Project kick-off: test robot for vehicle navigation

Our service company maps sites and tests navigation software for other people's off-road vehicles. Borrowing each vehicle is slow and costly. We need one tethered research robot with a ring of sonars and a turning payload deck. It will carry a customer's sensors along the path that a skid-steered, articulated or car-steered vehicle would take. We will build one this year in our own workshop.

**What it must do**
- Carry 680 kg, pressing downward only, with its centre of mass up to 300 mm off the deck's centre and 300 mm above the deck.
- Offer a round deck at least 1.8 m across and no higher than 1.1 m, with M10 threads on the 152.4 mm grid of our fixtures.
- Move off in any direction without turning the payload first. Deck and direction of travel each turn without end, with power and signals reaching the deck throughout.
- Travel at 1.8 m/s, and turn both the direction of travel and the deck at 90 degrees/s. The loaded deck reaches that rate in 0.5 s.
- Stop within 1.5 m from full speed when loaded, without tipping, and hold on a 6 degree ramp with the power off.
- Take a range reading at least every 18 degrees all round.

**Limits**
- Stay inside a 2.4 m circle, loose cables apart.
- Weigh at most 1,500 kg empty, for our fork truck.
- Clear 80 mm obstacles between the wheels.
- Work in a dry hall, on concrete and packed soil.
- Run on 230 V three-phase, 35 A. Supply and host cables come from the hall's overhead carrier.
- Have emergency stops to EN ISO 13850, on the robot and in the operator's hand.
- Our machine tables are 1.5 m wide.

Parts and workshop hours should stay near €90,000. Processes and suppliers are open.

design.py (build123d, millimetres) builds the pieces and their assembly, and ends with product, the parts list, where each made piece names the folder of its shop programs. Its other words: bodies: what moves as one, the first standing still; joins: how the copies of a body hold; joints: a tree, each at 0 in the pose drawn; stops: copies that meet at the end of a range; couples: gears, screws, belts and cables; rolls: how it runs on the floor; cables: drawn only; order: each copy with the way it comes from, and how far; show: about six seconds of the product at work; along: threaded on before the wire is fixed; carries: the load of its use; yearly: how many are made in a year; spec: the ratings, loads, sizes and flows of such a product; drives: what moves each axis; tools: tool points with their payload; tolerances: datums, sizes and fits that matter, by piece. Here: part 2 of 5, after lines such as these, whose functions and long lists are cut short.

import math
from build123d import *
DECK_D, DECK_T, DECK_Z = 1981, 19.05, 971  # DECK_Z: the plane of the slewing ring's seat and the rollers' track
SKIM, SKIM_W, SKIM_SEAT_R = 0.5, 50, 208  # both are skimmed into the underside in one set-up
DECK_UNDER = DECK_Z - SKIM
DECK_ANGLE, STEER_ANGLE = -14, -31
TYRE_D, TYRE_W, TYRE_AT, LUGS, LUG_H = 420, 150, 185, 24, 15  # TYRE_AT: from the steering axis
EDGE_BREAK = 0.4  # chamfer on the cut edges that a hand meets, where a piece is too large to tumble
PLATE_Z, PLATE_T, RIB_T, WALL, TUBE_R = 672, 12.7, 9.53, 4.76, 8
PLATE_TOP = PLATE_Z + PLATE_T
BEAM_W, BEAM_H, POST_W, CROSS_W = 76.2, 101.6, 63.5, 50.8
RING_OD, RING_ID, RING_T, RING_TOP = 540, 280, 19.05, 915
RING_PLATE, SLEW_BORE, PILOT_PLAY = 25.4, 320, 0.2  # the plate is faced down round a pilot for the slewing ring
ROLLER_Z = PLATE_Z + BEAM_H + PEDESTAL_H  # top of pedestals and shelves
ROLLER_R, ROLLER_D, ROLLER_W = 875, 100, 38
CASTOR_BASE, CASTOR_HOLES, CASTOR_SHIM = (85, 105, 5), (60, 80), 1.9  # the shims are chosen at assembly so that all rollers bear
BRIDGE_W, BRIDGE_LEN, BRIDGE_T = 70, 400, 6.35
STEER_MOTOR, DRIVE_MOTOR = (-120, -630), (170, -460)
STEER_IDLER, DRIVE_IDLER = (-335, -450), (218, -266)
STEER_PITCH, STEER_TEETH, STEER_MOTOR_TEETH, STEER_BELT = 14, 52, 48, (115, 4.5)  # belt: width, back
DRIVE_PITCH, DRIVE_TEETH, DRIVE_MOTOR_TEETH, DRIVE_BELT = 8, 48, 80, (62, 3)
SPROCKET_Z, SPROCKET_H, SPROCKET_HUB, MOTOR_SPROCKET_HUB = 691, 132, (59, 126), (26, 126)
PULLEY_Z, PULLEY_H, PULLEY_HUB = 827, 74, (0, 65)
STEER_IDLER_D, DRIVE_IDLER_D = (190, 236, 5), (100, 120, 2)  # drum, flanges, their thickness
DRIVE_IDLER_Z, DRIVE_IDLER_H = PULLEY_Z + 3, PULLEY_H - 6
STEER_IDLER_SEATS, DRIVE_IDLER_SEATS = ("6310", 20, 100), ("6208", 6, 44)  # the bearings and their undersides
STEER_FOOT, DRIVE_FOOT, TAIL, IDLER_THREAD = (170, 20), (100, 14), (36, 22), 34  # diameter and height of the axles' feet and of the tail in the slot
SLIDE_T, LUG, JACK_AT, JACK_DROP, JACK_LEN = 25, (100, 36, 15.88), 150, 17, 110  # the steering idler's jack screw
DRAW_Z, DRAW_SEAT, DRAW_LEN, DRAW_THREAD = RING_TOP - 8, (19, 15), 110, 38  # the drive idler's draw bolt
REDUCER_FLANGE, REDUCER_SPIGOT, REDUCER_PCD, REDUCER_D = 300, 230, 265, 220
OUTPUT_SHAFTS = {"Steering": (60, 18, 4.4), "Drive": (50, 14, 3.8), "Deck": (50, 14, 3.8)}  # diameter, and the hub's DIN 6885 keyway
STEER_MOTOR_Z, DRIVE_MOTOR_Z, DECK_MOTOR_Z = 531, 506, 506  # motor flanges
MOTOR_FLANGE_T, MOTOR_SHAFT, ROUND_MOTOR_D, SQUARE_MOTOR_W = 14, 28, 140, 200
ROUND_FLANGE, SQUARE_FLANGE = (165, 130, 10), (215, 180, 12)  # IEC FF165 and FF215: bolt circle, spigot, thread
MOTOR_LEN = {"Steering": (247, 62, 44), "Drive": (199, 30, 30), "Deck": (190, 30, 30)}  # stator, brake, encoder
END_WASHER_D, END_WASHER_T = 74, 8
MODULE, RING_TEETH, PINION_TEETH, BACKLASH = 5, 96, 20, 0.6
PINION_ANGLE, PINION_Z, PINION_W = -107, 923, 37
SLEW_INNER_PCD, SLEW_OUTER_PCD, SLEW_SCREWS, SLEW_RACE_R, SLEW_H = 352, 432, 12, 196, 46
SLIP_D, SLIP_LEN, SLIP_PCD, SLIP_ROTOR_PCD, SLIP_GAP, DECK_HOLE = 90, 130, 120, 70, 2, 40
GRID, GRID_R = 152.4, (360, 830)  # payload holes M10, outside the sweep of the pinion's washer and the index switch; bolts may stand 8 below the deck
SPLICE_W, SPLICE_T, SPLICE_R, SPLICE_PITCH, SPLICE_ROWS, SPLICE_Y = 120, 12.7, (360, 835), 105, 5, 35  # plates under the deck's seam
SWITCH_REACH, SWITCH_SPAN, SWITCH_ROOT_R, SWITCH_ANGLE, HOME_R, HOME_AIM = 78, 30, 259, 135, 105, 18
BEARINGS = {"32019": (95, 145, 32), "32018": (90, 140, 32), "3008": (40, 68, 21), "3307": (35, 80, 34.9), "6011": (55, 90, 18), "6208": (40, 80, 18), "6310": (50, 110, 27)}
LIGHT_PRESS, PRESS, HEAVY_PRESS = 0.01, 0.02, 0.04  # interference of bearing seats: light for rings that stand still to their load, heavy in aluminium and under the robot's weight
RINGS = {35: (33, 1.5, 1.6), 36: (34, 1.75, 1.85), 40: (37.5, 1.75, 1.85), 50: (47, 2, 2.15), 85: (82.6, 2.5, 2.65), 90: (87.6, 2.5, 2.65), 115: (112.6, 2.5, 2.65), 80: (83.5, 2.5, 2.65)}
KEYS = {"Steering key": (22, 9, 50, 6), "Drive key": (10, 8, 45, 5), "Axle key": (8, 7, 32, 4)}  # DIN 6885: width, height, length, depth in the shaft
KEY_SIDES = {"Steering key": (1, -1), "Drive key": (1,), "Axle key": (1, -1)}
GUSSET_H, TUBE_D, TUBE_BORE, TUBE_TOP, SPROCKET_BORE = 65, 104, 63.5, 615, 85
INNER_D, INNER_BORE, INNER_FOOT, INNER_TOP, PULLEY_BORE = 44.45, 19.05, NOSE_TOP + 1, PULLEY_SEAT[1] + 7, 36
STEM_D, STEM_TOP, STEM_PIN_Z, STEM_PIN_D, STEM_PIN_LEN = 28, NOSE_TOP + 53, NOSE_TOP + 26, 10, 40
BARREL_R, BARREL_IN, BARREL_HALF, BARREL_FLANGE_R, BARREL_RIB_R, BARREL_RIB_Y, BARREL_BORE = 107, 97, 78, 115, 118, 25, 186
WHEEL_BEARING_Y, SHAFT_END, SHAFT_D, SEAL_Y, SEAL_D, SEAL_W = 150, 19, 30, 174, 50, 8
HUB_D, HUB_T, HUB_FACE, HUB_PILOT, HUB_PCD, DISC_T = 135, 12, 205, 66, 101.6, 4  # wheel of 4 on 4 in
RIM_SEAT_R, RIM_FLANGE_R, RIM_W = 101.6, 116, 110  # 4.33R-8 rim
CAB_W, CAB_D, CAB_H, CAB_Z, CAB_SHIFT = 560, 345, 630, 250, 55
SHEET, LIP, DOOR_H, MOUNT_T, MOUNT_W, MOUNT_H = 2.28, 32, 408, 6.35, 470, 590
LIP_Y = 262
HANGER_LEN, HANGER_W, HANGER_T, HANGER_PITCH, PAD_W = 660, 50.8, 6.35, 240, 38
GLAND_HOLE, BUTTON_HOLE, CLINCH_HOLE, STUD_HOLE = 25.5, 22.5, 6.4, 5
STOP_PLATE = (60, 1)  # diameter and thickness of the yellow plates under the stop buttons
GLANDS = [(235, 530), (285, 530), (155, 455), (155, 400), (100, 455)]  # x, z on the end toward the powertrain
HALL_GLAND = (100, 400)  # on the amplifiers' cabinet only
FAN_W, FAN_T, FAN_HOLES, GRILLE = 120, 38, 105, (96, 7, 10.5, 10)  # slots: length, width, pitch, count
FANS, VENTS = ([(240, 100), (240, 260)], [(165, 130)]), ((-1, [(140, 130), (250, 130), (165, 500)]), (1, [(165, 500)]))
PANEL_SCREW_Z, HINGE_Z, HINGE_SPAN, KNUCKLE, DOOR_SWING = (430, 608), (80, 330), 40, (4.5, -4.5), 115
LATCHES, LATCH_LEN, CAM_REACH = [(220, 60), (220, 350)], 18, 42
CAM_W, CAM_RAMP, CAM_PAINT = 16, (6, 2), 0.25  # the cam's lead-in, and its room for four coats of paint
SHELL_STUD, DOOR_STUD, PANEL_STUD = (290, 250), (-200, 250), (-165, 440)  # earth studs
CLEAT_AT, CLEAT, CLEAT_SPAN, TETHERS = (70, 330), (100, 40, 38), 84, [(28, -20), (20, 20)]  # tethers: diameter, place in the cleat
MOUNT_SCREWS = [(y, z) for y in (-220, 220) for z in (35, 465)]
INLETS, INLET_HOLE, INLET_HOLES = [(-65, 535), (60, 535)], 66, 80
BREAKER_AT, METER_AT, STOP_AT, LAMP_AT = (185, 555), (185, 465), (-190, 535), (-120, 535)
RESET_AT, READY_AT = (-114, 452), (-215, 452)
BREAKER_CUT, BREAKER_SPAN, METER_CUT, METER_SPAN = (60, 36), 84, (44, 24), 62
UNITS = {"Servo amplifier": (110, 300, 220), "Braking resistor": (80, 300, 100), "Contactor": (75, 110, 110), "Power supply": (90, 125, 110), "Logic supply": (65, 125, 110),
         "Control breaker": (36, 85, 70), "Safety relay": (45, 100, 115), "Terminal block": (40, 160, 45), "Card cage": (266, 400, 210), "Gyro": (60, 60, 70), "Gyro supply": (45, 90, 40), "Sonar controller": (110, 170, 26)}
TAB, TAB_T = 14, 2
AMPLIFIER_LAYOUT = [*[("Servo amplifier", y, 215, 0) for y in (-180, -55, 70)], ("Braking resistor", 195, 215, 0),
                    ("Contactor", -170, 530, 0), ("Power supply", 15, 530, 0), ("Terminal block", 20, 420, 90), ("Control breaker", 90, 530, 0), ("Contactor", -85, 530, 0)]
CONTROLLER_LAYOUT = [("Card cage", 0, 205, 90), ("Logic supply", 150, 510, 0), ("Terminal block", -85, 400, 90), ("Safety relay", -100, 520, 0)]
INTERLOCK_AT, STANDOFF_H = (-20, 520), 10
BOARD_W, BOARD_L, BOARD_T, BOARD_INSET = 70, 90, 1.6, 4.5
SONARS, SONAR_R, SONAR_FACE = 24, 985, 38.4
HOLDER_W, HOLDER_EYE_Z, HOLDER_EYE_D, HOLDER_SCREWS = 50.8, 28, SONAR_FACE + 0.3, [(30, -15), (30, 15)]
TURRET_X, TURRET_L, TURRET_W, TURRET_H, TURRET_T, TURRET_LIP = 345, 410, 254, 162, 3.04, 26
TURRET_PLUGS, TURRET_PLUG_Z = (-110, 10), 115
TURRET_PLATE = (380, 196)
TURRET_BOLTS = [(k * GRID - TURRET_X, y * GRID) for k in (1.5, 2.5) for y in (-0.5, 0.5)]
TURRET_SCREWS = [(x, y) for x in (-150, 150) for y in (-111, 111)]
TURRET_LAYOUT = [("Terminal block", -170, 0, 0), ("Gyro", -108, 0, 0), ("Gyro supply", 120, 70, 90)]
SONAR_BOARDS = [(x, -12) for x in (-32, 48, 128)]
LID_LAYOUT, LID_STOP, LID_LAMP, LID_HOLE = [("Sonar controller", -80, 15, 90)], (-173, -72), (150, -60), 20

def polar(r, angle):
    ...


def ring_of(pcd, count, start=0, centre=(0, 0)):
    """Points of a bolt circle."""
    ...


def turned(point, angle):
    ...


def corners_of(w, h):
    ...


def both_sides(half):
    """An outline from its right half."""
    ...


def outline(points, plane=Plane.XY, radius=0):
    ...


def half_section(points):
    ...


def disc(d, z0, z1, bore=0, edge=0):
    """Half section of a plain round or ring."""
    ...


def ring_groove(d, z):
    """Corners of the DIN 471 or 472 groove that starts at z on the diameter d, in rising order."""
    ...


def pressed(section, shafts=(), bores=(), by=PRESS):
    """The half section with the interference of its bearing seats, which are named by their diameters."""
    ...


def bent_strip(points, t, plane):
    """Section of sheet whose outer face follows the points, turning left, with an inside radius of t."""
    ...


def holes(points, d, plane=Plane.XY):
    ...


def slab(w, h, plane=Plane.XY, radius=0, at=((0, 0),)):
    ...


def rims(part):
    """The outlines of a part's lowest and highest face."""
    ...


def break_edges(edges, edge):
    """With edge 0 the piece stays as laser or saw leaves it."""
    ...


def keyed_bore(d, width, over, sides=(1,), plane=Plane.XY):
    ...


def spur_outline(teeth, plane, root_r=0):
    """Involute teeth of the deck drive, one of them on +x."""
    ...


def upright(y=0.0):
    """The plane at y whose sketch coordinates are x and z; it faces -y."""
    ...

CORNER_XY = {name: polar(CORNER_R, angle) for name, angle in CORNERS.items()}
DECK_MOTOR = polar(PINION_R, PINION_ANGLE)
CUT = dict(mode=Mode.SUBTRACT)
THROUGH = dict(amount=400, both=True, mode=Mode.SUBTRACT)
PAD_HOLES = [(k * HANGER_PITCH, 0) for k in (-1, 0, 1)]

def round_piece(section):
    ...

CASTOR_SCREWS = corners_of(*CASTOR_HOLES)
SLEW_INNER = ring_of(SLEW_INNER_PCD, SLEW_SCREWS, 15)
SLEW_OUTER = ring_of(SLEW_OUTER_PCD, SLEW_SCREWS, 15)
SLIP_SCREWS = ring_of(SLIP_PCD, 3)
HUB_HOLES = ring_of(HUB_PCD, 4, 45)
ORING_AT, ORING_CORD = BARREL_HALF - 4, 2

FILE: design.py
def make_rim():
    """z from the tyre's middle, outward."""
    w, well, face = RIM_W / 2, RIM_SEAT_R - 11, HUB_FACE - TYRE_AT
    tyre_side = [(well, 28), (RIM_SEAT_R, 38), (RIM_SEAT_R, w), (RIM_FLANGE_R - 3, w), (RIM_FLANGE_R, w + 4), (RIM_FLANGE_R, w + 7)]
    air_side = [(RIM_FLANGE_R - 3, w + 6), (RIM_FLANGE_R - 5, w + 3), (RIM_SEAT_R - 3, w + 3), (RIM_SEAT_R - 3, 39), (well - 3, 29)]
    half = tyre_side + air_side
    dish = [(HUB_PILOT / 2 + 0.25, face), (70, face), (well - 2, face - 15), (well - 2, face - 10), (71.5, face + DISC_T), (HUB_PILOT / 2 + 0.25, face + DISC_T)]
    with BuildPart() as rim:
        revolve(half_section(half + [(r, -z) for r, z in reversed(half)]), Axis.Z)
        revolve(half_section(dish), Axis.Z)
        extrude(holes(HUB_HOLES, 13.5), **THROUGH)
    return rim.part


def carcass(crown, half_width, bead):
    """Section of the tyre from bead to bead."""
    shoulder = half_width - 24
    with BuildSketch(Plane.XZ) as sketch:
        with Locations(((crown + RIM_FLANGE_R) / 2, 0)):
            Rectangle(crown - RIM_FLANGE_R, 2 * half_width)
        corners = sketch.vertices().group_by(Axis.X)
        fillet(corners[-1], shoulder)
        fillet(sketch.vertices().group_by(Axis.X)[0], half_width - bead - 1)
        with Locations((RIM_FLANGE_R, 0)):
            Rectangle(2 * (RIM_FLANGE_R - RIM_SEAT_R), 2 * bead)
    return sketch.sketch


def make_tyre():
    """Two staggered rows of bar lugs that run over the shoulders."""
    r, w = TYRE_D / 2, TYRE_W / 2
    side = [(r, -10), (r, 20), (r - 4, 38), (r - 12, 56), (r - 26, w - 1), (r - 48, w), (r - 52, w - 9), (r - 41, w - 14), (r - 26, 45), (r - LUG_H - 5, 24), (r - LUG_H - 5, -10)]
    bar = [(-19, -5), (0, -5), (9, 32), (15, w + 1), (-11, w + 1), (-13, 34)]
    with BuildPart() as lug:
        extrude(outline(side, upright()), amount=30, both=True)
        extrude(outline(bar, Plane.YZ), amount=r + 1, mode=Mode.INTERSECT)
        Cylinder(r - 0.01, 2 * TYRE_W, rotation=(0, 0, 180), mode=Mode.INTERSECT)
    lugs = [lug.part.rotate(Axis.Z, 360 * k / LUGS) for k in range(LUGS)]
    lugs += [lug.part.mirror(Plane.XY).rotate(Axis.Z, 360 * (k + 0.5) / LUGS) for k in range(LUGS)]
    with BuildPart() as tyre:
        revolve(carcass(r - LUG_H, w - 3, RIM_W / 2), Axis.Z)
        revolve(carcass(r - LUG_H - 9, w - 13, RIM_W / 2 - 14), Axis.Z, **CUT)
        revolve(half_section(disc(2 * r - 14, -7, 7, 2 * (r - LUG_H - 2))), Axis.Z)  # centre rib
        add(lugs)
    return tyre.part


# ================================================================ belt drives
def sprocket_radius(teeth, pitch):
    """To the tips of an HTD sprocket's teeth."""
    return teeth * pitch / math.tau - 0.1 * pitch


def sprocket(teeth, pitch, height, hub, bore, hub_d, eyes=0):
    """bore: its diameter and keyways."""
    r, flange = sprocket_radius(teeth, pitch), 4
    rim, web = r - 1.2 * pitch, (height - 14) / 2
    with BuildPart() as wheel:
        with BuildSketch():
            Circle(r)
            with PolarLocations(r - 0.12 * pitch, teeth):
                Circle(0.3 * pitch, **CUT)
            Circle(rim, **CUT)
        extrude(amount=height)
        for z in (0, height - flange):
            revolve(half_section(disc(2 * r + 2 * pitch, z, z + flange, 2 * rim)), Axis.Z)
        revolve(half_section(disc(2 * rim + 2, web, web + 14)), Axis.Z)
        revolve(half_section(disc(hub_d, *hub)), Axis.Z)
        extrude(keyed_bore(*bore), **THROUGH)
        if eyes:
            extrude(holes(ring_of(rim + hub_d / 2, eyes, 30), rim - hub_d / 2 - 10), **THROUGH)
    return wheel.part


HOME_DOG = polar(HOME_R, 30 + HOME_AIM - STEER_ANGLE)


def make_steering_sprocket():
    wheel = sprocket(STEER_TEETH, STEER_PITCH, SPROCKET_H, SPROCKET_HUB, (SPROCKET_BORE, KEYS["Steering key"][0], 3.3, KEY_SIDES["Steering key"]), 125, 6)
    with BuildPart() as piece:
        add(wheel)
        extrude(holes([HOME_DOG], 5, Plane.XY.offset(SPROCKET_H)), amount=-12, **CUT)  # for the homing dog
    return piece.part


def make_steering_motor_sprocket():
    return sprocket(STEER_MOTOR_TEETH, STEER_PITCH, SPROCKET_H, MOTOR_SPROCKET_HUB, OUTPUT_SHAFTS["Steering"], 100, 6)


def make_drive_pulley():
    return sprocket(DRIVE_TEETH, DRIVE_PITCH, PULLEY_H, PULLEY_HUB, (PULLEY_BORE, KEYS["Drive key"][0], 3.3), 62)


def make_drive_motor_pulley():
    return sprocket(DRIVE_MOTOR_TEETH, DRIVE_PITCH, PULLEY_H, PULLEY_HUB, OUTPUT_SHAFTS["Drive"], 85, 6)


def belt_face(wheels, lift):
    """What a belt encloses, lift above its toothed side; wheels run counterclockwise, and one on the belt's back has a negative radius."""
    runs = []
    for (a, ra), (b, rb) in zip(wheels, wheels[1:] + wheels[:1]):
        normal = math.degrees(math.atan2(b[1] - a[1], b[0] - a[0]) - math.acos((ra - rb) / math.dist(a, b)))
        runs.append((Vector(a) + Vector(polar(ra + lift, normal)), Vector(b) + Vector(polar(rb + lift, normal))))
    with BuildSketch() as sketch:
        with BuildLine():
            for (start, end), (onward, _) in zip(runs, runs[1:] + runs[:1]):
                Line(start, end)
                TangentArc(end, onward, tangent=end - start)
        make_face()
    return sketch.sketch


def belt(wheels, width, back):
    """Drawn without its teeth."""
    with BuildPart() as band:
        extrude(belt_face(wheels, back), amount=width / 2, both=True)
        extrude(belt_face(wheels, 0), **THROUGH)
    return band.part


STEER_R, DRIVE_R = sprocket_radius(STEER_TEETH, STEER_PITCH), sprocket_radius(DRIVE_TEETH, DRIVE_PITCH)
STEER_WHEELS = [(CORNER_XY["rear"], STEER_R), (CORNER_XY["left"], STEER_R), (STEER_IDLER, -STEER_IDLER_D[0] / 2 - STEER_BELT[1]),
                (STEER_MOTOR, sprocket_radius(STEER_MOTOR_TEETH, STEER_PITCH)), (CORNER_XY["right"], STEER_R)]
DRIVE_WHEELS = [(CORNER_XY["rear"], DRIVE_R), (CORNER_XY["left"], DRIVE_R), (DRIVE_MOTOR, sprocket_radius(DRIVE_MOTOR_TEETH, DRIVE_PITCH)),
                (DRIVE_IDLER, -DRIVE_IDLER_D[0] / 2 - DRIVE_BELT[1]), (CORNER_XY["right"], DRIVE_R)]


def make_steering_belt():
    return belt(STEER_WHEELS, *STEER_BELT)


def make_drive_belt():
    return belt(DRIVE_WHEELS, *DRIVE_BELT)


def idler_section(sizes, height, seats, recess=()):
    """recess: the corners of the hollow that clears the axle's foot."""
    (drum, flange, t), (number, low, high) = sizes, seats
    _, seat, width = BEARINGS[number]
    mouth, shoulder = recess or [(seat / 2, 0, 1)], seat / 2 - width / 4
    return pressed([*mouth, (flange / 2, 0, 0.5), (flange / 2, t), (drum / 2, t), (drum / 2, height - t), (flange / 2, height - t), (flange / 2, height, 0.5),
                    (seat / 2, height, 1), (seat / 2, high), (shoulder, high), (shoulder, low + width), (seat / 2, low + width)], bores=(seat,), by=HEAVY_PRESS)


def steering_idler_section():
    r, depth = STEER_FOOT[0] / 2 + 2, PLATE_TOP + STEER_FOOT[1] + 2.3 - SPROCKET_Z
    return idler_section(STEER_IDLER_D, SPROCKET_H, STEER_IDLER_SEATS, [(BEARINGS[STEER_IDLER_SEATS[0]][1] / 2, depth, 1), (r, depth), (r, 0, 0.5)])


def drive_idler_section():
    return idler_section(DRIVE_IDLER_D, DRIVE_IDLER_H, DRIVE_IDLER_SEATS)


def clamp_thread(z):
    """Corners of the blind M20 thread that opens at z."""
    end = z + IDLER_THREAD
    return [(0, end + 8), (8.75, end + 8), (8.75, end), (10, end), (10, z)]


def steering_idler_axle_section():
    """Its tail passes the plate's slot into the slide; an M20 screw draws foot and slide onto the plate."""
    (number, low, high), (foot, foot_t), (tail, drop), z = STEER_IDLER_SEATS, STEER_FOOT, TAIL, SPROCKET_Z - PLATE_TOP
    seat, _, width = BEARINGS[number]
    top = z + high + width
    return pressed([(tail / 2 - 0.05, -drop, 1), (tail / 2 - 0.05, 0), (foot / 2, 0, 0.5), (foot / 2, foot_t, 0.5), (seat / 2 + 6, foot_t, 4), (seat / 2 + 6, z + low, 0.5),
                    (seat / 2, z + low), *ring_groove(seat, top), (seat / 2, top + 7, 1), (0, top + 7), *clamp_thread(-drop)], (seat,), by=LIGHT_PRESS)


def idler_slide_section():
    """Lies under the plate, where the jack screw bears on its rim."""
    floor = SLIDE_T - (TAIL[1] - PLATE_T) - 1.2
    return [(11, 0), (STEER_FOOT[0] / 2, 0, 0.5), (STEER_FOOT[0] / 2, SLIDE_T, 0.5), (TAIL[0] / 2, SLIDE_T, 1), (TAIL[0] / 2, floor), (11, floor)]


def drive_idler_post_section():
    """An M20 screw clamps its foot in the plate's slot, and a draw bolt ties its head to the ring flange."""
    (number, low, high), (foot, foot_t), z = DRIVE_IDLER_SEATS, DRIVE_FOOT, DRIVE_IDLER_Z - PLATE_TOP
    seat, _, width = BEARINGS[number]
    top, head = z + high + width, DRAW_Z - PLATE_TOP + 15
    return pressed([(foot / 2, 0, 0.5), (foot / 2, foot_t, 0.5), (30, foot_t, 4), (30, z - 8), (25, z - 3), (25, z + low, 0.5), (seat / 2, z + low), *ring_groove(seat, top),
                    (seat / 2, top + 3), (seat / 2 - 0.25, top + 4), (seat / 2 - 0.25, head, 1), (0, head), *clamp_thread(0)], (seat,), by=LIGHT_PRESS)


def make_steering_idler():
    return round_piece(steering_idler_section())


def make_drive_idler():
    return round_piece(drive_idler_section())


def make_steering_idler_axle():
    return round_piece(steering_idler_axle_section())


def make_idler_slide():
    return round_piece(idler_slide_section())


def make_drive_idler_post():
    eye = [(0, DRAW_Z - PLATE_TOP)]
    with BuildPart() as post:
        revolve(half_section(drive_idler_post_section()), Axis.Z)
        extrude(holes(eye, DRAW_SEAT[0], Plane.YZ.offset(DRAW_SEAT[1])), amount=10, **CUT)
        extrude(holes(eye, 11, Plane.YZ), **THROUGH)
    return post.part


def end_washer_section():
    """Takes the head of an ISO 10642 M12 screw."""
    return [(6.75, 0), (END_WASHER_D / 2, 0, 0.5), (END_WASHER_D / 2, END_WASHER_T, 1), (13.45, END_WASHER_T), (6.75, END_WASHER_T - 6.7)]


def make_end_washer():
    return round_piece(end_washer_section())


PINION_BORE, PINION_KEY_W, PINION_KEY_DEPTH = OUTPUT_SHAFTS["Deck"]


def deck_pinion_section():
    tip = MODULE * (PINION_TEETH + 2) / 2
    return [(PINION_BORE / 2, 0, 1), (tip, 0), (tip, PINION_W), (PINION_BORE / 2, PINION_W, 1)]


def make_deck_pinion():
    r = PINION_BORE / 2
    with BuildPart() as pinion:
        extrude(spur_outline(PINION_TEETH, Plane.XY, 2.4), amount=PINION_W)
        revolve(half_section([(0, 0), (r + 1, 0), (r, 1), (r, PINION_W - 1), (r + 1, PINION_W), (0, PINION_W)]), Axis.Z, **CUT)
        extrude(slab(r + PINION_KEY_DEPTH, PINION_KEY_W, at=[((r + PINION_KEY_DEPTH) / 2, 0)]), **THROUGH)
    return pinion.part


# ================================================================ motors and reducers (bought); z = 0 is the seat under the plate or the motor's flange
# place, height and kind of the motor's flange, adapter plate, top of the nose, seat of the wheel on the output shaft
GEARMOTORS = {"Steering": (STEER_MOTOR, STEER_MOTOR_Z, ROUND_FLANGE, 240, SPROCKET_Z + 20, [SPROCKET_Z + z for z in MOTOR_SPROCKET_HUB]),
              "Drive": (DRIVE_MOTOR, DRIVE_MOTOR_Z, SQUARE_FLANGE, 230, PULLEY_Z - 17, [PULLEY_Z + z for z in PULLEY_HUB]),
              "Deck": (DECK_MOTOR, DECK_MOTOR_Z, ROUND_FLANGE, 220, RING_TOP - 31, [PINION_Z, PINION_Z + PINION_W])}
REDUCER_SCREWS = ring_of(REDUCER_PCD, 6)
CARRIER_Z, ADAPTER_T, MOTOR_SHAFT_LEN = -60, 16, 50


def reducer_case(axis):
    _, motor_z, (pcd, spigot, thread), adapter, nose, _ = GEARMOTORS[axis]
    foot, top, seat, journal = motor_z - PLATE_Z, nose - PLATE_Z, spigot / 2 + 0.05, OUTPUT_SHAFTS[axis][0] / 2 + 6.05
    with BuildPart() as case:
        revolve(half_section([(0, foot + 1), (REDUCER_D / 2 - 4, foot + 1), (REDUCER_D / 2, -20), (REDUCER_FLANGE / 2, -20, 2), (REDUCER_FLANGE / 2, 0),
                              (REDUCER_SPIGOT / 2, 0), (REDUCER_SPIGOT / 2, 10, 1), (66, 10, 4), (55, top, 3), (0, top)]), Axis.Z)
        extrude(slab(adapter, adapter, Plane.XY.offset(foot), 8), amount=ADAPTER_T)
        if axis == "Steering":  # the offset first stage, and the adapter's bolts
            with BuildSketch(Plane.XY.offset(foot + 4)):
                with Locations((-105, 0)):
                    SlotOverall(330, 150)
            extrude(amount=62)
            revolve(outline([(-195, foot + 5), (-195, foot - 30), (-135, foot - 30), (-125, foot + 5)], Plane.XZ), Axis((-195, 0, 0), (0, 0, 1)))
            with BuildSketch(Plane.XY.offset(foot)):
                with Locations(*corners_of(adapter - 34, adapter - 34)):
                    RegularPolygon(11, 6)
            extrude(amount=-22)
        revolve(half_section([(0, foot), (seat, foot), (seat, foot + 6), (25.05, foot + 6), (25.05, foot + 24), (40, foot + 24), (40, CARRIER_Z - 12), (80, CARRIER_Z - 12),
                              (80, CARRIER_Z + 30.1), (journal, CARRIER_Z + 30.1), (journal, top), (0, top)]), Axis.Z, **CUT)
        extrude(holes(REDUCER_SCREWS, 12), amount=-21, **CUT)
        extrude(holes(ring_of(pcd, 4, 45), thread, Plane.XY.offset(foot)), amount=20, **CUT)
    return case.part


def reducer_output(axis):
    (low, high), (d, key, over) = (z - PLATE_Z for z in GEARMOTORS[axis][5]), OUTPUT_SHAFTS[axis]
    with BuildPart() as shaft:
        revolve(half_section([(0, CARRIER_Z), (78, CARRIER_Z), (78, CARRIER_Z + 30), (d / 2 + 6, CARRIER_Z + 30), (d / 2 + 6, low), (d / 2, low),
                              (d / 2, high - 1, 1), (6, high - 1), (6, high - 29), (0, high - 29)]), Axis.Z)
        extrude(slab(9, key, Plane.XY.offset(low + 0.5), at=[(d / 2 + over - 4.8, 0)]), amount=high - low - 3)
    return shaft.part


def reducer_input(axis):
    foot = GEARMOTORS[axis][1] - PLATE_Z
    with BuildPart() as hub:
        revolve(half_section([(MOTOR_SHAFT / 2, foot + 8), (25, foot + 8), (25, foot + 24.1), (38, foot + 24.1), (38, foot + 40), (22, foot + 40), (22, CARRIER_Z - 0.5),
                              (0, CARRIER_Z - 0.5), (0, foot + MOTOR_SHAFT_LEN + 2), (MOTOR_SHAFT / 2, foot + MOTOR_SHAFT_LEN + 2)]), Axis.Z)
        extrude(keyed_bore(MOTOR_SHAFT, 8, 3.3, plane=Plane.XY.offset(foot)), amount=MOTOR_SHAFT_LEN + 2, **CUT)
    return hub.part


ROTOR_R = {"Steering": 41, "Drive": 50, "Deck": 36}
MOTOR_PLUG_Z, MOTOR_PLUG_Y = -75, {"Steering": 100, "Drive": 120, "Deck": 100}
BRAKE_D, ENCODER_D = {"Steering": 104, "Drive": 130, "Deck": 104}, 62


def motor_stator(axis):
    length, r, (pcd, spigot, thread) = MOTOR_LEN[axis][0], ROTOR_R[axis] + 0.8, GEARMOTORS[axis][2]
    square = axis == "Drive"
    with BuildPart() as stator:
        extrude(slab(*[SQUARE_MOTOR_W + 10 if square else ROUND_MOTOR_D + 10] * 2, radius=10), amount=-MOTOR_FLANGE_T)
        extrude(holes([(0, 0)], spigot), amount=4)
        with BuildSketch():
            if square:
                Rectangle(SQUARE_MOTOR_W, SQUARE_MOTOR_W)
                with Locations(*ring_of(pcd + 18, 4, 45)):
                    Rectangle(36, 36, **CUT)
            else:
                Circle(ROUND_MOTOR_D / 2)
        extrude(amount=-length)
        if square:  # cooling fins
            with BuildSketch(Plane.XY.offset(-length + 8)):
                with PolarLocations(SQUARE_MOTOR_W / 2, 4):
                    with GridLocations(1, 12, 1, 10):
                        Rectangle(24, 7)
            extrude(amount=length - 95, **CUT)
            with BuildSketch(Plane.XY.offset(-87)):  # the band above them
                with PolarLocations(SQUARE_MOTOR_W / 2, 4):
                    Rectangle(4, SQUARE_MOTOR_W - 72)
            extrude(amount=8)
        else:  # seams of the end bells, and a screw head on the shell
            for z in (-40, 20 - length):
                revolve(half_section(disc(ROUND_MOTOR_D + 2, z, z + 1.5, ROUND_MOTOR_D - 2)), Axis.Z, **CUT)
            extrude(holes([(0, -110)], 9, Plane.YZ.rotated((0, 0, -70)).offset(ROUND_MOTOR_D / 2 + 3)), amount=-5)
        extrude(slab(56, 56, upright(MOTOR_PLUG_Y[axis]), 6, [(0, MOTOR_PLUG_Z)]), amount=40)  # connectors for power and Hall sensors
        revolve(half_section([(0, 4), (17.55, 4), (17.55, -25), (r, -25), (r, -length + 20), (12.55, -length + 20), (12.55, -length), (0, -length)]), Axis.Z, **CUT)
        extrude(holes(ring_of(pcd, 4, 45), thread + 1.5), amount=-MOTOR_FLANGE_T, **CUT)
    return stator.part


def motor_rotor(axis):
    (length, brake, _), r = MOTOR_LEN[axis], ROTOR_R[axis]
    with BuildPart() as rotor:
        revolve(half_section([(0, MOTOR_SHAFT_LEN), (MOTOR_SHAFT / 2, MOTOR_SHAFT_LEN, 1), (MOTOR_SHAFT / 2, 4), (17.5, 4), (17.5, -25.1), (r, -25.1), (r, -length + 20.1),
                              (12.5, -length + 20.1), (12.5, -length - brake), (5, -length - brake), (5, -length - brake - 15), (0, -length - brake - 15)]), Axis.Z)
        extrude(slab(7, 8, Plane.XY.offset(12), at=[(MOTOR_SHAFT / 2 - 0.5, 0)]), amount=32)
    return rotor.part


def motor_brake(axis):
    length, brake, _ = MOTOR_LEN[axis]
    with BuildPart() as case:
        revolve(half_section([(12.6, -length), (BRAKE_D[axis] / 2, -length), (BRAKE_D[axis] / 2, -length - brake, 8), (12.6, -length - brake)]), Axis.Z)
    return case.part


def encoder_plug(axis):
    """Where the encoder's lead leaves it."""
    length, brake, encoder = MOTOR_LEN[axis]
    return ENCODER_D / 2 + 24, 0, -length - brake - 15


def motor_encoder(axis):
    length, brake, encoder = MOTOR_LEN[axis]
    top, (x, _, z) = -length - brake, encoder_plug(axis)
    with BuildPart() as case:
        revolve(half_section([(5.1, top), (ENCODER_D / 2, top), (ENCODER_D / 2, top - encoder, 4), (0, top - encoder), (0, top - 16), (5.1, top - 16)]), Axis.Z)
        extrude(holes([(0, z)], 20, Plane.YZ.offset(x)), amount=-30)
    return case.part


# ================================================================ deck
def slewing_race(gap):
    with BuildSketch(Plane.XZ) as sketch:
        with Locations((SLEW_RACE_R, (DECK_Z - RING_TOP) / 2)):
            Circle(9 + gap)
    return sketch.sketch


def make_slewing_inner_ring():
    with BuildPart() as ring:
        revolve(half_section(disc(2 * SLEW_RACE_R - 2, 0, SLEW_H, SLEW_BORE)), Axis.Z)
        revolve(slewing_race(0), Axis.Z)
        with Locations(*[(x, y, SLEW_H) for x, y in SLEW_INNER]):
            CounterBoreHole(5.5, 9, 11)
    return ring.part


def make_slewing_gear_ring():
    """A tooth gap faces the pinion."""
    top, phase = DECK_Z - RING_TOP, (PINION_ANGLE - DECK_ANGLE + 180 / RING_TEETH) % (360 / RING_TEETH)
    with BuildPart() as ring:
        extrude(spur_outline(RING_TEETH, Plane.XY.offset(top - SLEW_H).rotated((0, 0, phase))), amount=SLEW_H - 8)
        revolve(half_section(disc(SLEW_OUTER_PCD + 28, top - 9, top)), Axis.Z)
        extrude(holes([(0, 0)], 2 * SLEW_RACE_R + 2), **THROUGH)
        revolve(slewing_race(0.03), Axis.Z, **CUT)
        extrude(holes(SLEW_OUTER, 10, Plane.XY.offset(top)), amount=-22, **CUT)
    return ring.part


SLIP_Z = RING_TOP - RING_T - BRIDGE_T  # the bridge's underside; the slip ring goes in and out from below
SLIP_ROTOR_SCREWS = ring_of(SLIP_ROTOR_PCD, 2, 90)


def make_slip_ring_stator():
    with BuildPart() as stator:
        revolve(half_section([(20.05, 25), (SLIP_D / 2, 25, 2), (SLIP_D / 2, 0), (SLIP_PCD / 2 + 8, 0), (SLIP_PCD / 2 + 8, -4), (SLIP_D / 2, -4), (SLIP_D / 2, -SLIP_LEN, 2),
                              (0, -SLIP_LEN), (0, -SLIP_LEN + 9.9), (30, -SLIP_LEN + 9.9), (30, 10.1), (20.05, 10.1)]), Axis.Z)
        extrude(holes(SLIP_SCREWS, 5.5), **THROUGH)
    return stator.part


def make_slip_ring_rotor():
    """Two screws in the deck drive it by its rubber-bushed holes, so that it bears none of the deck's run-out."""
    top = DECK_UNDER - SLIP_Z - SLIP_GAP
    with BuildPart() as rotor:
        revolve(half_section([(0, -SLIP_LEN + 10), (28, -SLIP_LEN + 10), (28, 10), (20, 10), (20, top - 8), (SLIP_D / 2, top - 8), (SLIP_D / 2, top), (0, top)]), Axis.Z)
        extrude(holes(SLIP_ROTOR_SCREWS, 5), **THROUGH)
    return rotor.part


CASTOR_AXLE = DECK_Z - ROLLER_D / 2 - ROLLER_Z - CASTOR_SHIM


def make_castor_fork():
    leg = both_sides([(30, CASTOR_BASE[2]), (16, CASTOR_AXLE + 8), (8, CASTOR_AXLE + 16)])
    with BuildPart() as fork:
        extrude(slab(*CASTOR_BASE[:2], radius=8), amount=CASTOR_BASE[2])
        for s in (-1, 1):
            extrude(outline(leg, Plane.YZ.offset(s * (ROLLER_W / 2 + 4.2))), amount=s * 6)
        extrude(holes([(0, CASTOR_AXLE)], 16, Plane.YZ), amount=ROLLER_W / 2 + 17, both=True)
        extrude(holes(CASTOR_SCREWS, 9), **THROUGH)
    return fork.part


def make_castor_wheel():
    w, r = ROLLER_W / 2, ROLLER_D / 2
    half = [(r, w, 3), (r - 12, w), (r - 14, w - 8), (18, w - 8), (16, w + 4), (8.04, w + 4)]
    return round_piece(half + [(p[0], -p[1], *p[2:]) for p in reversed(half)])


SONAR_ANGLES = [360 * (k + 0.5) / SONARS for k in range(SONARS)]
PAYLOAD_HOLES = [(x, y) for y in [(j + 0.5) * GRID for j in range(6)] for x in [(i + 0.5) * GRID for i in range(-6, 6)] if GRID_R[0] < math.hypot(x, y) < GRID_R[1]]
TURRET_HOLES = [(s * (TURRET_BOLTS[0][0] + TURRET_X), GRID / 2) for s in (-1, 1)]  # for the box's inner bolts
SPLICE_X = [sum(SPLICE_R) / 2 + (k - (SPLICE_ROWS - 1) / 2) * SPLICE_PITCH for k in range(SPLICE_ROWS)]
SPLICE_HOLES, DECK_SPLICE_HOLES = [(x, s * SPLICE_Y) for s in (-1, 1) for x in SPLICE_X], [(s * x, SPLICE_Y) for s in (-1, 1) for x in SPLICE_X]
DECK_SONAR_HOLES = [turned((SONAR_R - x, y), a) for a in SONAR_ANGLES[:SONARS // 2] for x, y in HOLDER_SCREWS]
DECK_DOG = polar(SWITCH_ROOT_R + SWITCH_REACH, SWITCH_ANGLE - DECK_ANGLE)
DECK_RING_HOLES = SLEW_OUTER[:SLEW_SCREWS // 2]
SKIMS = [(r - SKIM_W / 2, r + SKIM_W / 2) for r in (SKIM_SEAT_R, ROLLER_R)]
DECK_THREADS = {10: PAYLOAD_HOLES + TURRET_HOLES + DECK_SPLICE_HOLES, 4: DECK_SONAR_HOLES, 5: [DECK_DOG]}

def make_deck_half():
    """The disc is wider than any table, so two like halves are screwed to two splice plates and the slewing ring"""
    with BuildPart() as deck:
        with BuildSketch():
            Circle(DECK_D / 2)
            Circle(DECK_HOLE / 2, **CUT)
            split(bisect_by=Plane.XZ, keep=Keep.BOTTOM)
        extrude(amount=DECK_T)
        for d, points in DECK_THREADS.items():
            extrude(holes(points, d), **THROUGH)
        chamfer(deck.edges().filter_by(Axis.Z, reverse=True), EDGE_BREAK)  # less than the skim, so that the rollers cross a flush seam
        for inner, outer in SKIMS:  # their sides slope at 45 degrees
            revolve(half_section([(inner - SKIM, 0), (outer + SKIM, 0), (outer, SKIM), (inner, SKIM)]), Axis.Z, **CUT)
        with Locations(*[(x, y, DECK_T) for x, y in DECK_RING_HOLES]):
            CounterSinkHole(5.5, 11.2, counter_sink_angle=90)
        with Locations((*SLIP_ROTOR_SCREWS[0], DECK_T)):
            CounterSinkHole(2.5, 5.6, counter_sink_angle=90)
    return deck.part


def make_splice_plate():
    """Lies under the seam, between the index switch and the rollers"""
    with BuildPart() as plate:
        extrude(slab(SPLICE_R[1] - SPLICE_R[0], SPLICE_W, radius=10, at=[(sum(SPLICE_R) / 2, 0)]), amount=SPLICE_T)
        extrude(holes(SPLICE_HOLES, 11), **THROUGH)
    return plate.part


def angle_section(leg, wall, plane):
    return outline([(0, 0), (leg, 0), (leg, wall), (wall, wall), (wall, leg), (0, leg)], plane)


def make_sonar_holder():
    """Angle with its face on x = 0 and its foot toward the deck's middle."""
    with BuildPart() as holder:
        extrude(angle_section(HOLDER_W, WALL, upright()), amount=HOLDER_W / 2, both=True)
        extrude(holes([(0, HOLDER_EYE_Z)], HOLDER_EYE_D, Plane.YZ), **THROUGH)
        extrude(holes(HOLDER_SCREWS, 4.5), **THROUGH)
    return holder.part


def make_sonar():
    """Electrostatic transducer with its ranging electronics behind; z = 0 is its flange."""
    r = SONAR_FACE / 2
    with BuildPart() as sonar:
        revolve(half_section([(0, 3.5), (r - 2, 3.5), (r - 2, 4.5), (r, 4.5, 0.5), (r, 0), (21.5, 0), (21.5, -2), (17, -2), (17, -11, 2), (0, -11)]), Axis.Z)
    return sonar.part


def unit_screws(layout):
    return [(x + dx, y + dy) for name, x, y, angle in layout for s in (-1, 1) for dx, dy in [turned((0, s * (UNITS[name][1] + TAB) / 2), angle)]]


BOARD_HOLES = [(x * (BOARD_W / 2 - BOARD_INSET), y * (BOARD_L / 2 - BOARD_INSET)) for x in (-1, 1) for y in (-1, 0, 1)]


def board_screws(middles):
    return [(x + dx, y + dy) for x, y in middles for dx, dy in BOARD_HOLES]


TURRET_ACCESS = [(x - TURRET_X, y) for x, y in SLEW_OUTER if x > 0 and abs(y) < TURRET_W / 2]  # over the deck screws under the box


def make_turret_tub():
    w, h = TURRET_W / 2, TURRET_H
    profile = [(-w + TURRET_LIP, h), (-w, h), (-w, 0), (w, 0), (w, h), (w - TURRET_LIP, h)]
    with BuildPart() as tub:
        extrude(bent_strip(profile, TURRET_T, Plane.YZ), amount=TURRET_L / 2 - TURRET_T, both=True)
        extrude(holes(TURRET_BOLTS, 11), amount=TURRET_T, **CUT)
        extrude(holes(TURRET_ACCESS, 24), amount=TURRET_T, **CUT)
        extrude(holes([(x, TURRET_PLUG_Z) for x in TURRET_PLUGS], GLAND_HOLE, upright()), amount=TURRET_W, **CUT)
        extrude(holes(TURRET_SCREWS, CLINCH_HOLE, Plane.XY.offset(h)), amount=-TURRET_T, **CUT)
    return tub.part


def make_turret_end():
    with BuildPart() as end:
        extrude(slab(TURRET_W, TURRET_H, radius=2 * TURRET_T, at=[(0, TURRET_H / 2)]), amount=TURRET_T)
        extrude(holes([(0, TURRET_PLUG_Z)], GLAND_HOLE), **THROUGH)
    return end.part


def make_turret_lid(edge=EDGE_BREAK):
    with BuildPart() as lid:
        extrude(slab(TURRET_L, TURRET_W, radius=5), amount=TURRET_T)
        break_edges(rims(lid), edge)
        extrude(holes(TURRET_SCREWS, 5.5), **THROUGH)
        extrude(holes([LID_STOP, LID_LAMP], BUTTON_HOLE), **THROUGH)
        extrude(holes([LID_LAYOUT[0][1:3]], LID_HOLE), **THROUGH)
        extrude(holes(unit_screws(LID_LAYOUT), CLINCH_HOLE), **THROUGH)
    return lid.part


def mounting_plate(size, middle, fixings, fixing_d, layout, boards, access=()):
    with BuildPart() as plate:
        extrude(slab(*size, radius=6, at=[middle]), amount=MOUNT_T)
        extrude(holes(fixings, fixing_d), **THROUGH)
        extrude(holes(unit_screws(layout), 5), **THROUGH)
        if boards:
            extrude(holes(board_screws(boards), 3), **THROUGH)
        if access:
            extrude(holes(access, 24), **THROUGH)
    return plate.part


def make_turret_plate():
    return mounting_plate(TURRET_PLATE, (0, 0), TURRET_BOLTS, 11, TURRET_LAYOUT, SONAR_BOARDS, TURRET_ACCESS)


def bare_board():
    with BuildPart() as board:
        extrude(slab(BOARD_W, BOARD_L), amount=BOARD_T)
        extrude(holes(BOARD_HOLES, 3.2), **THROUGH)
    return board.part


def make_sonar_board():
    return bare_board()


def make_interlock_board():
    return bare_board()


# ================================================================ cabinets
HINGE_LEAF_X = CAB_D - 20
HINGE_SCREW_Z = [z + s * HINGE_SPAN / 2 for z in HINGE_Z for s in (-1, 1)]
HINGE_DOOR_Y = CAB_W / 2 - LIP - 10
PANEL_SCREWS = [(s * LIP_Y, z) for s in (-1, 1) for z in PANEL_SCREW_Z]
SHELL_HINGE_SCREWS, DOOR_HINGE_SCREWS = ([(at, z) for z in HINGE_SCREW_Z] for at in (HINGE_LEAF_X, -HINGE_DOOR_Y))
CLEAT_SCREWS = [(CLEAT_AT[0] + s * CLEAT_SPAN / 2, CLEAT_AT[1]) for s in (-1, 1)]
FAN_SCREWS = [[(x + dx, z + dz) for x, z in fans for dx, dz in corners_of(FAN_HOLES, FAN_HOLES)] for fans in FANS]
CAB_FRONTS = (1, -1)  # the end along y that faces the powertrain and takes the glands


def grilles(middles):
    length, width, pitch, count = GRILLE
    with BuildSketch(upright()) as sketch:
        with Locations(*middles):
            with GridLocations(1, pitch, 1, count):
                SlotOverall(length, width)
    return sketch.sketch


def cabinet_shell(k, edge):
    """k: 0 for the amplifiers' shell, which has the tether's cleat on its rear end, 1 for the controller's."""
    w, (vent_end, vents) = CAB_W / 2, VENTS[k]
    profile = [(CAB_D, w - LIP), (CAB_D, w), (0, w), (0, -w), (CAB_D, -w), (CAB_D, -w + LIP)]
    with BuildPart() as shell:
        extrude(bent_strip(profile, SHEET, Plane.XY.offset(SHEET)), amount=CAB_H - 2 * SHEET, dir=(0, 0, 1))
        lips = shell.edges().filter_by(Axis.Z).filter_by_position(Axis.Y, LIP - w - 1, w - LIP + 1)
        break_edges(rims(shell) + lips, edge)
        extrude(grilles(FANS[k]), amount=-CAB_W, **CUT)
        extrude(grilles(vents), amount=-vent_end * CAB_W, **CUT)
        ends = shell.faces().filter_by(Plane.XZ).sort_by(Axis.Y)
        break_edges([e for end in (ends[0], ends[-1]) for slot in end.inner_wires() for e in slot.edges()], edge)
        extrude(holes(GLANDS + [HALL_GLAND] * (k == 0), GLAND_HOLE, upright()), amount=-CAB_FRONTS[k] * CAB_W, **CUT)
        extrude(holes(FAN_SCREWS[k], 4.5, upright()), amount=-CAB_W, **CUT)
        extrude(holes(SHELL_HINGE_SCREWS + CLEAT_SCREWS * (k == 0), CLINCH_HOLE, upright()), amount=CAB_W, **CUT)
        extrude(holes([SHELL_STUD], STUD_HOLE, upright()), amount=CAB_W, **CUT)
        extrude(holes(MOUNT_SCREWS, CLINCH_HOLE, Plane.YZ), amount=SHEET, **CUT)
        extrude(holes(PANEL_SCREWS, CLINCH_HOLE, Plane.YZ.offset(CAB_D)), amount=-SHEET, **CUT)
    return shell.part


def make_amplifier_shell(edge=EDGE_BREAK):
    return cabinet_shell(0, edge)


def make_controller_shell(edge=EDGE_BREAK):
    return cabinet_shell(1, edge)


def make_cabinet_lid(edge=EDGE_BREAK):
    with BuildPart() as lid:
        extrude(slab(CAB_D, CAB_W, radius=2 * SHEET), amount=SHEET)
        break_edges(rims(lid), edge)
    return lid.part


HANGER_HOLES = [(x, POST_W / 2) for x, _ in PAD_HOLES]
HANGER_EARTH = [(s * (HANGER_LEN / 2 - 20), POST_W / 2) for s in (-1, 1)]


def make_hanger():
    """Angle along x with its corner on the axis; the leg along y lies on the rail's pad."""
    with BuildPart() as hanger:
        extrude(angle_section(HANGER_W, HANGER_T, Plane.YZ), amount=HANGER_LEN / 2, both=True)
        extrude(holes(HANGER_HOLES, 9), **THROUGH)
        extrude(holes(HANGER_EARTH, 5), **THROUGH)
    return hanger.part


DOOR_EDGES, DOOR_NOTCH = (SHEET + 2, DOOR_H - 2), (LIP + 18, 3 * SHEET)  # its bottom and top; the notches in its corners clear the shell's lips


def make_door(edge=EDGE_BREAK):
    """Lies flat, its face on z = 0 to SHEET; top and bottom edges are folded in between the shell's lips."""
    (low, high), w = DOOR_EDGES, CAB_W / 2
    with BuildPart() as door:
        extrude(bent_strip([(high, -16), (high, SHEET), (low, SHEET), (low, -16)], SHEET, Plane.YZ), amount=w, both=True)
        extrude(slab(2 * DOOR_NOTCH[0], 2 * DOOR_NOTCH[1], at=[(x, y) for x in (-w, w) for y in (low, high)]), **THROUGH)
        break_edges(door.edges().filter_by(Axis.Z, reverse=True).filter_by(lambda e: abs(e.center().X) > w - DOOR_NOTCH[0] + 1), edge)
        extrude(holes(LATCHES, BUTTON_HOLE), **THROUGH)
        extrude(holes(DOOR_HINGE_SCREWS, CLINCH_HOLE), **THROUGH)
        extrude(holes([DOOR_STUD], STUD_HOLE), **THROUGH)
    return door.part


INLET_SCREWS = [(x + dx, y + dy) for x, y in INLETS for dx, dy in corners_of(INLET_HOLES, INLET_HOLES)]
BREAKER_SCREWS = [(BREAKER_AT[0] + s * BREAKER_SPAN / 2, BREAKER_AT[1]) for s in (-1, 1)]
METER_SCREWS = [(METER_AT[0] + s * METER_SPAN / 2, METER_AT[1]) for s in (-1, 1)]


def upper_panel(inlets, edge):
    with BuildPart() as panel:
        extrude(slab(CAB_W, CAB_H - DOOR_H, radius=3, at=[(0, (CAB_H + DOOR_H) / 2)]), amount=SHEET)
        break_edges(rims(panel), edge)
        extrude(holes(PANEL_SCREWS, 5.5), **THROUGH)
        extrude(holes([PANEL_STUD], STUD_HOLE), **THROUGH)
        extrude(holes([STOP_AT, RESET_AT, READY_AT] if inlets else [STOP_AT, LAMP_AT], BUTTON_HOLE), **THROUGH)
        if inlets:
            extrude(holes(INLETS, INLET_HOLE), **THROUGH)
            extrude(slab(*BREAKER_CUT, radius=2, at=[BREAKER_AT]), **THROUGH)
            extrude(slab(*METER_CUT, radius=2, at=[METER_AT]), **THROUGH)
            extrude(holes(INLET_SCREWS + BREAKER_SCREWS + METER_SCREWS, CLINCH_HOLE), **THROUGH)
    return panel.part


def make_inlet_panel(edge=EDGE_BREAK):
    return upper_panel(True, edge)


def make_controller_panel(edge=EDGE_BREAK):
    return upper_panel(False, edge)


def make_amplifier_plate():
    return mounting_plate((MOUNT_W, MOUNT_H), (0, CAB_H / 2), MOUNT_SCREWS, 5.5, AMPLIFIER_LAYOUT, [])


def make_controller_plate():
    return mounting_plate((MOUNT_W, MOUNT_H), (0, CAB_H / 2), MOUNT_SCREWS, 5.5, CONTROLLER_LAYOUT, [INTERLOCK_AT])


# ================================================================ bought electrical units and small parts
def unit(name):
    """A cased unit on two tabs; fins, cards or terminals on its face."""
    w, length, h = UNITS[name]
    ribs = {"Servo amplifier": (9, 1, 5, length - 70, 25), "Braking resistor": (7, 1, 6, length - 30, 12), "Card cage": (1, 18, w - 40, 2, 10),
            "Terminal block": (1, 29, w + 2, 1, 14), "Contactor": (3, 1, 4, length + 2, 20), "Power supply": (7, 1, 4, length - 50, 3),
            "Logic supply": (5, 1, 4, length - 50, 3), "Control breaker": (2, 1, 6, 16, 4)}.get(name)
    with BuildPart() as case:
        extrude(slab(w, length, radius=3), amount=h)
        extrude(slab(min(w, 60) - 10, length + 2 * TAB), amount=TAB_T)
        extrude(holes(unit_screws([(name, 0, 0, 0)]), 5.5), **THROUGH)
        if ribs:
            across, along, gap_w, gap_l, depth = ribs
            with BuildSketch(Plane.XY.offset(h)):
                with GridLocations(w / (across + 1), length / (along + 1), across, along):
                    Rectangle(gap_w, gap_l)
            extrude(amount=-depth, **CUT)
        if name == "Sonar controller":  # its service socket
            extrude(holes([(0, length / 2 - 25)], 14, Plane.XY.offset(h)), amount=15)
    return case.part


MAINS_INSERT = 33, ring_of(30, 4, 45), 6  # radius of the plug's nose, pins, their diameter
HOST_INSERT = 28, [p for pcd, count in ((14, 6), (28, 12), (42, 18)) for p in ring_of(pcd, count)] + [(0, 0)], 1.6  # neither plug enters the other's inlet


def flanged_inlet(nose, pins, pin_d):
    with BuildPart() as inlet:
        extrude(slab(INLET_HOLES + 18, INLET_HOLES + 18, radius=8), amount=4)
        revolve(half_section([(0, -40), (INLET_HOLE / 2 - 1, -40, 2), (INLET_HOLE / 2 - 1, 2), (40, 2), (40, 48, 2), (nose, 48), (nose, 10), (0, 10)]), Axis.Z)
        extrude(holes(pins, pin_d, Plane.XY.offset(10)), amount=4.5 * pin_d)
        extrude(holes(corners_of(INLET_HOLES, INLET_HOLES), 5.5), **THROUGH)
    return inlet.part


def cable_plug(nose, pins, pin_d):
    with BuildPart() as plug:
        revolve(half_section([(0, 10), (nose, 10, 2), (nose, 48), (42, 48), (42, 70, 3), (32, 70), (28, 125), (19, 135), (19, 150, 2), (0, 150)]), Axis.Z)
        extrude(holes(pins, pin_d, Plane.XY.offset(10)), amount=5 * pin_d, **CUT)
    return plug.part


def make_inlet():
    return flanged_inlet(*MAINS_INSERT)


def make_tether_plug():
    return cable_plug(*MAINS_INSERT)


def make_host_inlet():
    return flanged_inlet(*HOST_INSERT)


def make_host_plug():
    return cable_plug(*HOST_INSERT)


def panel_device(cut, span, depth, handle, poles=1):
    """Its body passes the panel's cut-out, and its bezel takes two screws."""
    with BuildPart() as device:
        extrude(slab(span + 16, cut[1] + 20, radius=3), amount=4)
        extrude(slab(cut[0] - 1, cut[1] - 1, radius=2), amount=-depth)
        extrude(slab(cut[0] / poles - 8, 12, Plane.XY.offset(4), 2, [((k - (poles - 1) / 2) * cut[0] / poles, 0) for k in range(poles)]), amount=handle)
        extrude(holes([(-span / 2, 0), (span / 2, 0)], 5.5), **THROUGH)
    return device.part


def make_breaker():
    return panel_device(BREAKER_CUT, BREAKER_SPAN, 60, 14, 3)


def make_hour_meter():
    return panel_device(METER_CUT, METER_SPAN, 40, 1)


def make_stop_button():
    """z = 0 is the panel's face; the collar stands on the yellow plate."""
    return round_piece([(0, -40), (9.5, -40, 1), (9.5, -16), (11, -16, 1), (11, STOP_PLATE[1]), (19, STOP_PLATE[1]), (19, 22, 4), (11, 22), (11, 40), (20, 40), (20, 52, 5), (0, 54)])


def make_reset_button():
    return round_piece([(0, -40), (9.5, -40, 1), (9.5, -16), (11, -16, 1), (11, 0), (14.5, 0), (14.5, 12, 1), (11.5, 12), (11.5, 10), (0, 10)])


def make_pilot_lamp():
    return round_piece([(0, -40), (9.5, -40, 1), (9.5, -16), (11, -16, 1), (11, 0), (14, 0), (14, 6), (10, 6), (10, 24, 5), (0, 24)])


def hexagon(across, plane=Plane.XY):
    with BuildSketch(plane) as sketch:
        RegularPolygon(across / 2, 6, major_radius=False)
    return sketch.sketch


def make_gland():
    with BuildPart() as gland:
        extrude(hexagon(30), amount=5)
        revolve(half_section([(0, -10), (12.5, -10, 1), (12.5, 8), (15, 8), (15, 28, 4), (0, 28)]), Axis.Z)
        extrude(holes([(0, 0)], 17.5), **THROUGH)
    return gland.part


def make_sonar_plug():
    return round_piece([(0, -16), (12.5, -16, 1), (12.5, 0), (19, 0), (19, 4), (16, 4), (16, 10), (20, 10), (20, 26, 1), (15, 26), (14, 46, 2), (0, 46)])


def nut(d, across, height):
    with BuildPart() as piece:
        extrude(hexagon(across), amount=height)
        extrude(holes([(0, 0)], d), **THROUGH)
    return piece.part


def make_fan():
    with BuildPart() as fan:
        extrude(slab(FAN_W, FAN_W, radius=6), amount=FAN_T)
        with BuildSketch():
            Circle(FAN_W / 2 - 3)
            Circle(22, **CUT)
            with PolarLocations(38, 7):
                Rectangle(44, 9, rotation=20, **CUT)
        extrude(**THROUGH)
        extrude(holes(corners_of(FAN_HOLES, FAN_HOLES), 4), amount=12, **CUT)
    return fan.part


HINGE_HALF, KNUCKLE_D, KNUCKLE_HALF = HINGE_SPAN / 2 + 10, 11, 10


def make_hinge_shell_leaf():
    """The hinge wraps the cabinet's corner at its origin. This leaf lies on the shell's end (-x), and has the pin and the door's stop."""
    reach, (x, y) = CAB_D + SHEET - HINGE_LEAF_X, KNUCKLE
    stop = [tuple(Vector(KNUCKLE) + Vector(turned(p, -DOOR_SWING)))[:2] for p in ((2 - x, 0), (2, 0), (0, 11), (2 - x, 11))]
    with BuildPart() as leaf:
        extrude(outline([(-2, 0), (-reach - 9, 0), (-reach - 9, -2), (-2, -2), (x, y - 2), (x, y)]), amount=HINGE_HALF, both=True)
        extrude(holes([KNUCKLE], KNUCKLE_D), amount=HINGE_HALF, both=True)
        extrude(outline(stop), amount=HINGE_HALF, both=True)
        extrude(slab(24, 24, at=[(10, y)]), amount=KNUCKLE_HALF + 0.1, both=True, **CUT)
        extrude(holes([KNUCKLE], 5), amount=HINGE_HALF, both=True)
        extrude(holes([(-reach, s * HINGE_SPAN / 2) for s in (-1, 1)], 5.5, upright()), **THROUGH)
    return leaf.part


def make_hinge_door_leaf():
    reach, (x, y) = CAB_W / 2 - HINGE_DOOR_Y, KNUCKLE
    with BuildPart() as leaf:
        extrude(outline([(0, 2), (2, 2), (2, reach + 9), (0, reach + 9)]), amount=HINGE_HALF, both=True)
        extrude(outline([(0, 4), (0, y + 2), (x, y), (2, 4)]), amount=KNUCKLE_HALF, both=True)
        extrude(holes([KNUCKLE], KNUCKLE_D), amount=KNUCKLE_HALF, both=True)
        extrude(holes([KNUCKLE], 5.06), **THROUGH)
        extrude(holes([(reach, s * HINGE_SPAN / 2) for s in (-1, 1)], 5.5, Plane.YZ), **THROUGH)
    return leaf.part


def make_latch_housing():
    """z = 0 is the door's face; a pocket in its head lets the insert make a quarter turn."""
    with BuildPart() as housing:
        revolve(half_section([(6.03, -LATCH_LEN), (11, -LATCH_LEN, 1), (11, 0), (14, 0), (14, 4, 1.5), (8.1, 4), (8.1, 1), (6.03, 1)]), Axis.Z)
        extrude(outline([(-1.5, -1.5), (10.5, -1.5), (10.5, 4), (7.5, 7.5), (4, 10.5), (-1.5, 10.5)], Plane.XY.offset(1)), amount=3, **CUT)
    return housing.part


def make_latch_insert():
    with BuildPart() as insert:
        revolve(half_section([(0, -LATCH_LEN - 0.1), (6, -LATCH_LEN - 0.1), (6, 1.03), (8, 1.03), (8, 4), (0, 4)]), Axis.Z)
        extrude(slab(10, 3, Plane.XY.offset(1.03), at=[(5, 0)]), amount=2.5)
        extrude(slab(8, 8, Plane.XY.offset(-LATCH_LEN - 0.1)), amount=-3)
        extrude(slab(2, 12, Plane.XY.offset(4)), amount=-2.5, **CUT)
    return insert.part


def make_latch_cam():
    """Cranked back to the inner face of the shell's lip; its ramps draw home a door that stands ajar."""
    root, tip, w, (run, rise) = -LATCH_LEN - 0.1, -2 * SHEET - CAM_PAINT, CAM_W / 2, CAM_RAMP
    with BuildPart() as cam:
        extrude(outline([(-9, root), (17, root), (24, tip), (CAM_REACH, tip), (CAM_REACH, tip - 3), (26, tip - 3), (19, root - 3), (-9, root - 3)], upright()), amount=w, both=True)
        for s in (-1, 1):
            extrude(outline([(s * (w - run), tip), (s * w, tip), (s * w, tip - rise)], Plane.YZ), **THROUGH)
        extrude(slab(8, 8), **THROUGH)
    return cam.part


def make_tether_cleat():
    with BuildPart() as cleat:
        extrude(slab(*CLEAT[:2], radius=4), amount=CLEAT[2])
        for d, x in TETHERS:
            extrude(holes([(x, CLEAT[2] / 2)], d, upright()), **THROUGH)
        extrude(holes([(s * CLEAT_SPAN / 2, 0) for s in (-1, 1)], 5.5), **THROUGH)
    return cleat.part


def make_standoff():
    with BuildPart() as standoff:
        extrude(hexagon(5.5), amount=STANDOFF_H)
        extrude(holes([(0, 0)], 3), amount=-6)
        extrude(holes([(0, 0)], 3, Plane.XY.offset(STANDOFF_H)), amount=-6, **CUT)
    return standoff.part


SWITCH_LEN = 64


def make_proximity_switch():
    """Its sensing face is z = 0."""
    return round_piece(disc(12, 0, SWITCH_LEN, edge=0.6))


def bearing_ring(number, outer):
    """One ring of a rolling bearing on z = 0; the inner one carries the rolling elements as a bead."""
    bore, outside, width = BEARINGS[number]
    h, rows = (outside - bore) / 2, (0.27, 0.73) if number in ("3307", "3008") else (0.5,)
    r0, r1 = (bore / 2 + 0.72 * h, outside / 2) if outer else (bore / 2, bore / 2 + 0.28 * h)
    lead = [(0.8,) * outer, (0.8,) * (not outer)]
    with BuildPart() as ring:
        revolve(half_section([(r0, 0, *lead[1]), (r1, 0, *lead[0]), (r1, width, *lead[0]), (r0, width, *lead[1])]), Axis.Z)
        with Locations(*[(0, 0, f * width) for f in rows]):
            Torus((bore + outside) / 4, 0.3 * h + 0.02 * outer, mode=Mode.SUBTRACT if outer else Mode.ADD)
    return ring.part


def circlip(d):
    root, t, _ = RINGS[d]
    reach = 4 if d > 80 else 2.5 + d / 16
    inside, outside = (root - 2 * reach, root) if root > d else (root, root + 2 * reach)
    with BuildPart() as clip:
        revolve(half_section(disc(outside, 0, t, inside)), Axis.Z, 335)
    return clip.part


def parallel_key(name):
    width, height, length, _ = KEYS[name]
    with BuildPart() as key:
        with BuildSketch():
            SlotOverall(length, width, rotation=90)
        extrude(amount=height)
    return key.part


def make_lip_seal():
    r = BEARINGS["6208"][1] / 2
    return round_piece([(SEAL_D / 2, 1), (SEAL_D / 2 + 3, 0), (SEAL_D / 2 + 4, 5), (r - 3, 5), (r - 3, 0), (r, 0, 0.5), (r, SEAL_W), (SEAL_D / 2 + 2, SEAL_W), (SEAL_D / 2, 3)])


def make_o_ring():
    with BuildPart() as ring:
        Torus((BARREL_BORE - ORING_CORD) / 2, ORING_CORD / 2)
    return ring.part


HEADS = {"ISO4762": {3: (5.5, 3, 2.5), 4: (7, 4, 3), 5: (8.5, 5, 4), 8: (13, 8, 6), 10: (16, 10, 8), 12: (18, 12, 10), 20: (30, 20, 17)},
         "ISO7380": {4: (7.6, 2.2, 2.5), 5: (9.5, 2.75, 3)}, "ISO10642": {5: (11.2, 3.1, 3), 8: (17.92, 4.96, 5), 10: (22.4, 6.2, 6), 12: (26.88, 7.44, 8)},
         "ISO4017": {12: (18, 7.5, 0), 16: (24, 10, 0)}}  # across, height, key


def screw(size):
    kind, d, length = size.split()[0], *map(int, size.split()[1][1:].split("x"))
    across, height, key = HEADS[kind][d]
    r, tip = across / 2, [(0, -length), (d / 2, -length, min(0.6, 0.12 * d))]
    head = {"ISO4762": [(d / 2, 0), (r, 0), (r, height, 0.1 * d), (0, height)], "ISO10642": [(d / 2, -height), (r, 0), (0, 0)],
            "ISO7380": [(d / 2, 0), (r, 0), (r, 0.15 * height), (0.8 * r, 0.6 * height), (0.42 * r, height), (0, height)], "ISO4017": [(d / 2, 0), (0, 0)]}[kind]
    with BuildPart() as piece:
        revolve(half_section(tip + head), Axis.Z)
        if key:
            extrude(hexagon(key, Plane.XY.offset(head[-1][1])), amount=-0.55 * height, **CUT)
        else:
            extrude(hexagon(across), amount=height)
    return piece.part


def dowel(d, length):
    return round_piece(disc(d, 0, length, edge=d / 10))


def make_stem_pin():
    with BuildPart() as pin:
        revolve(half_section(disc(STEM_PIN_D, 0, STEM_PIN_LEN, STEM_PIN_D - 4, 1)), Axis.Z, 350)
    return pin.part
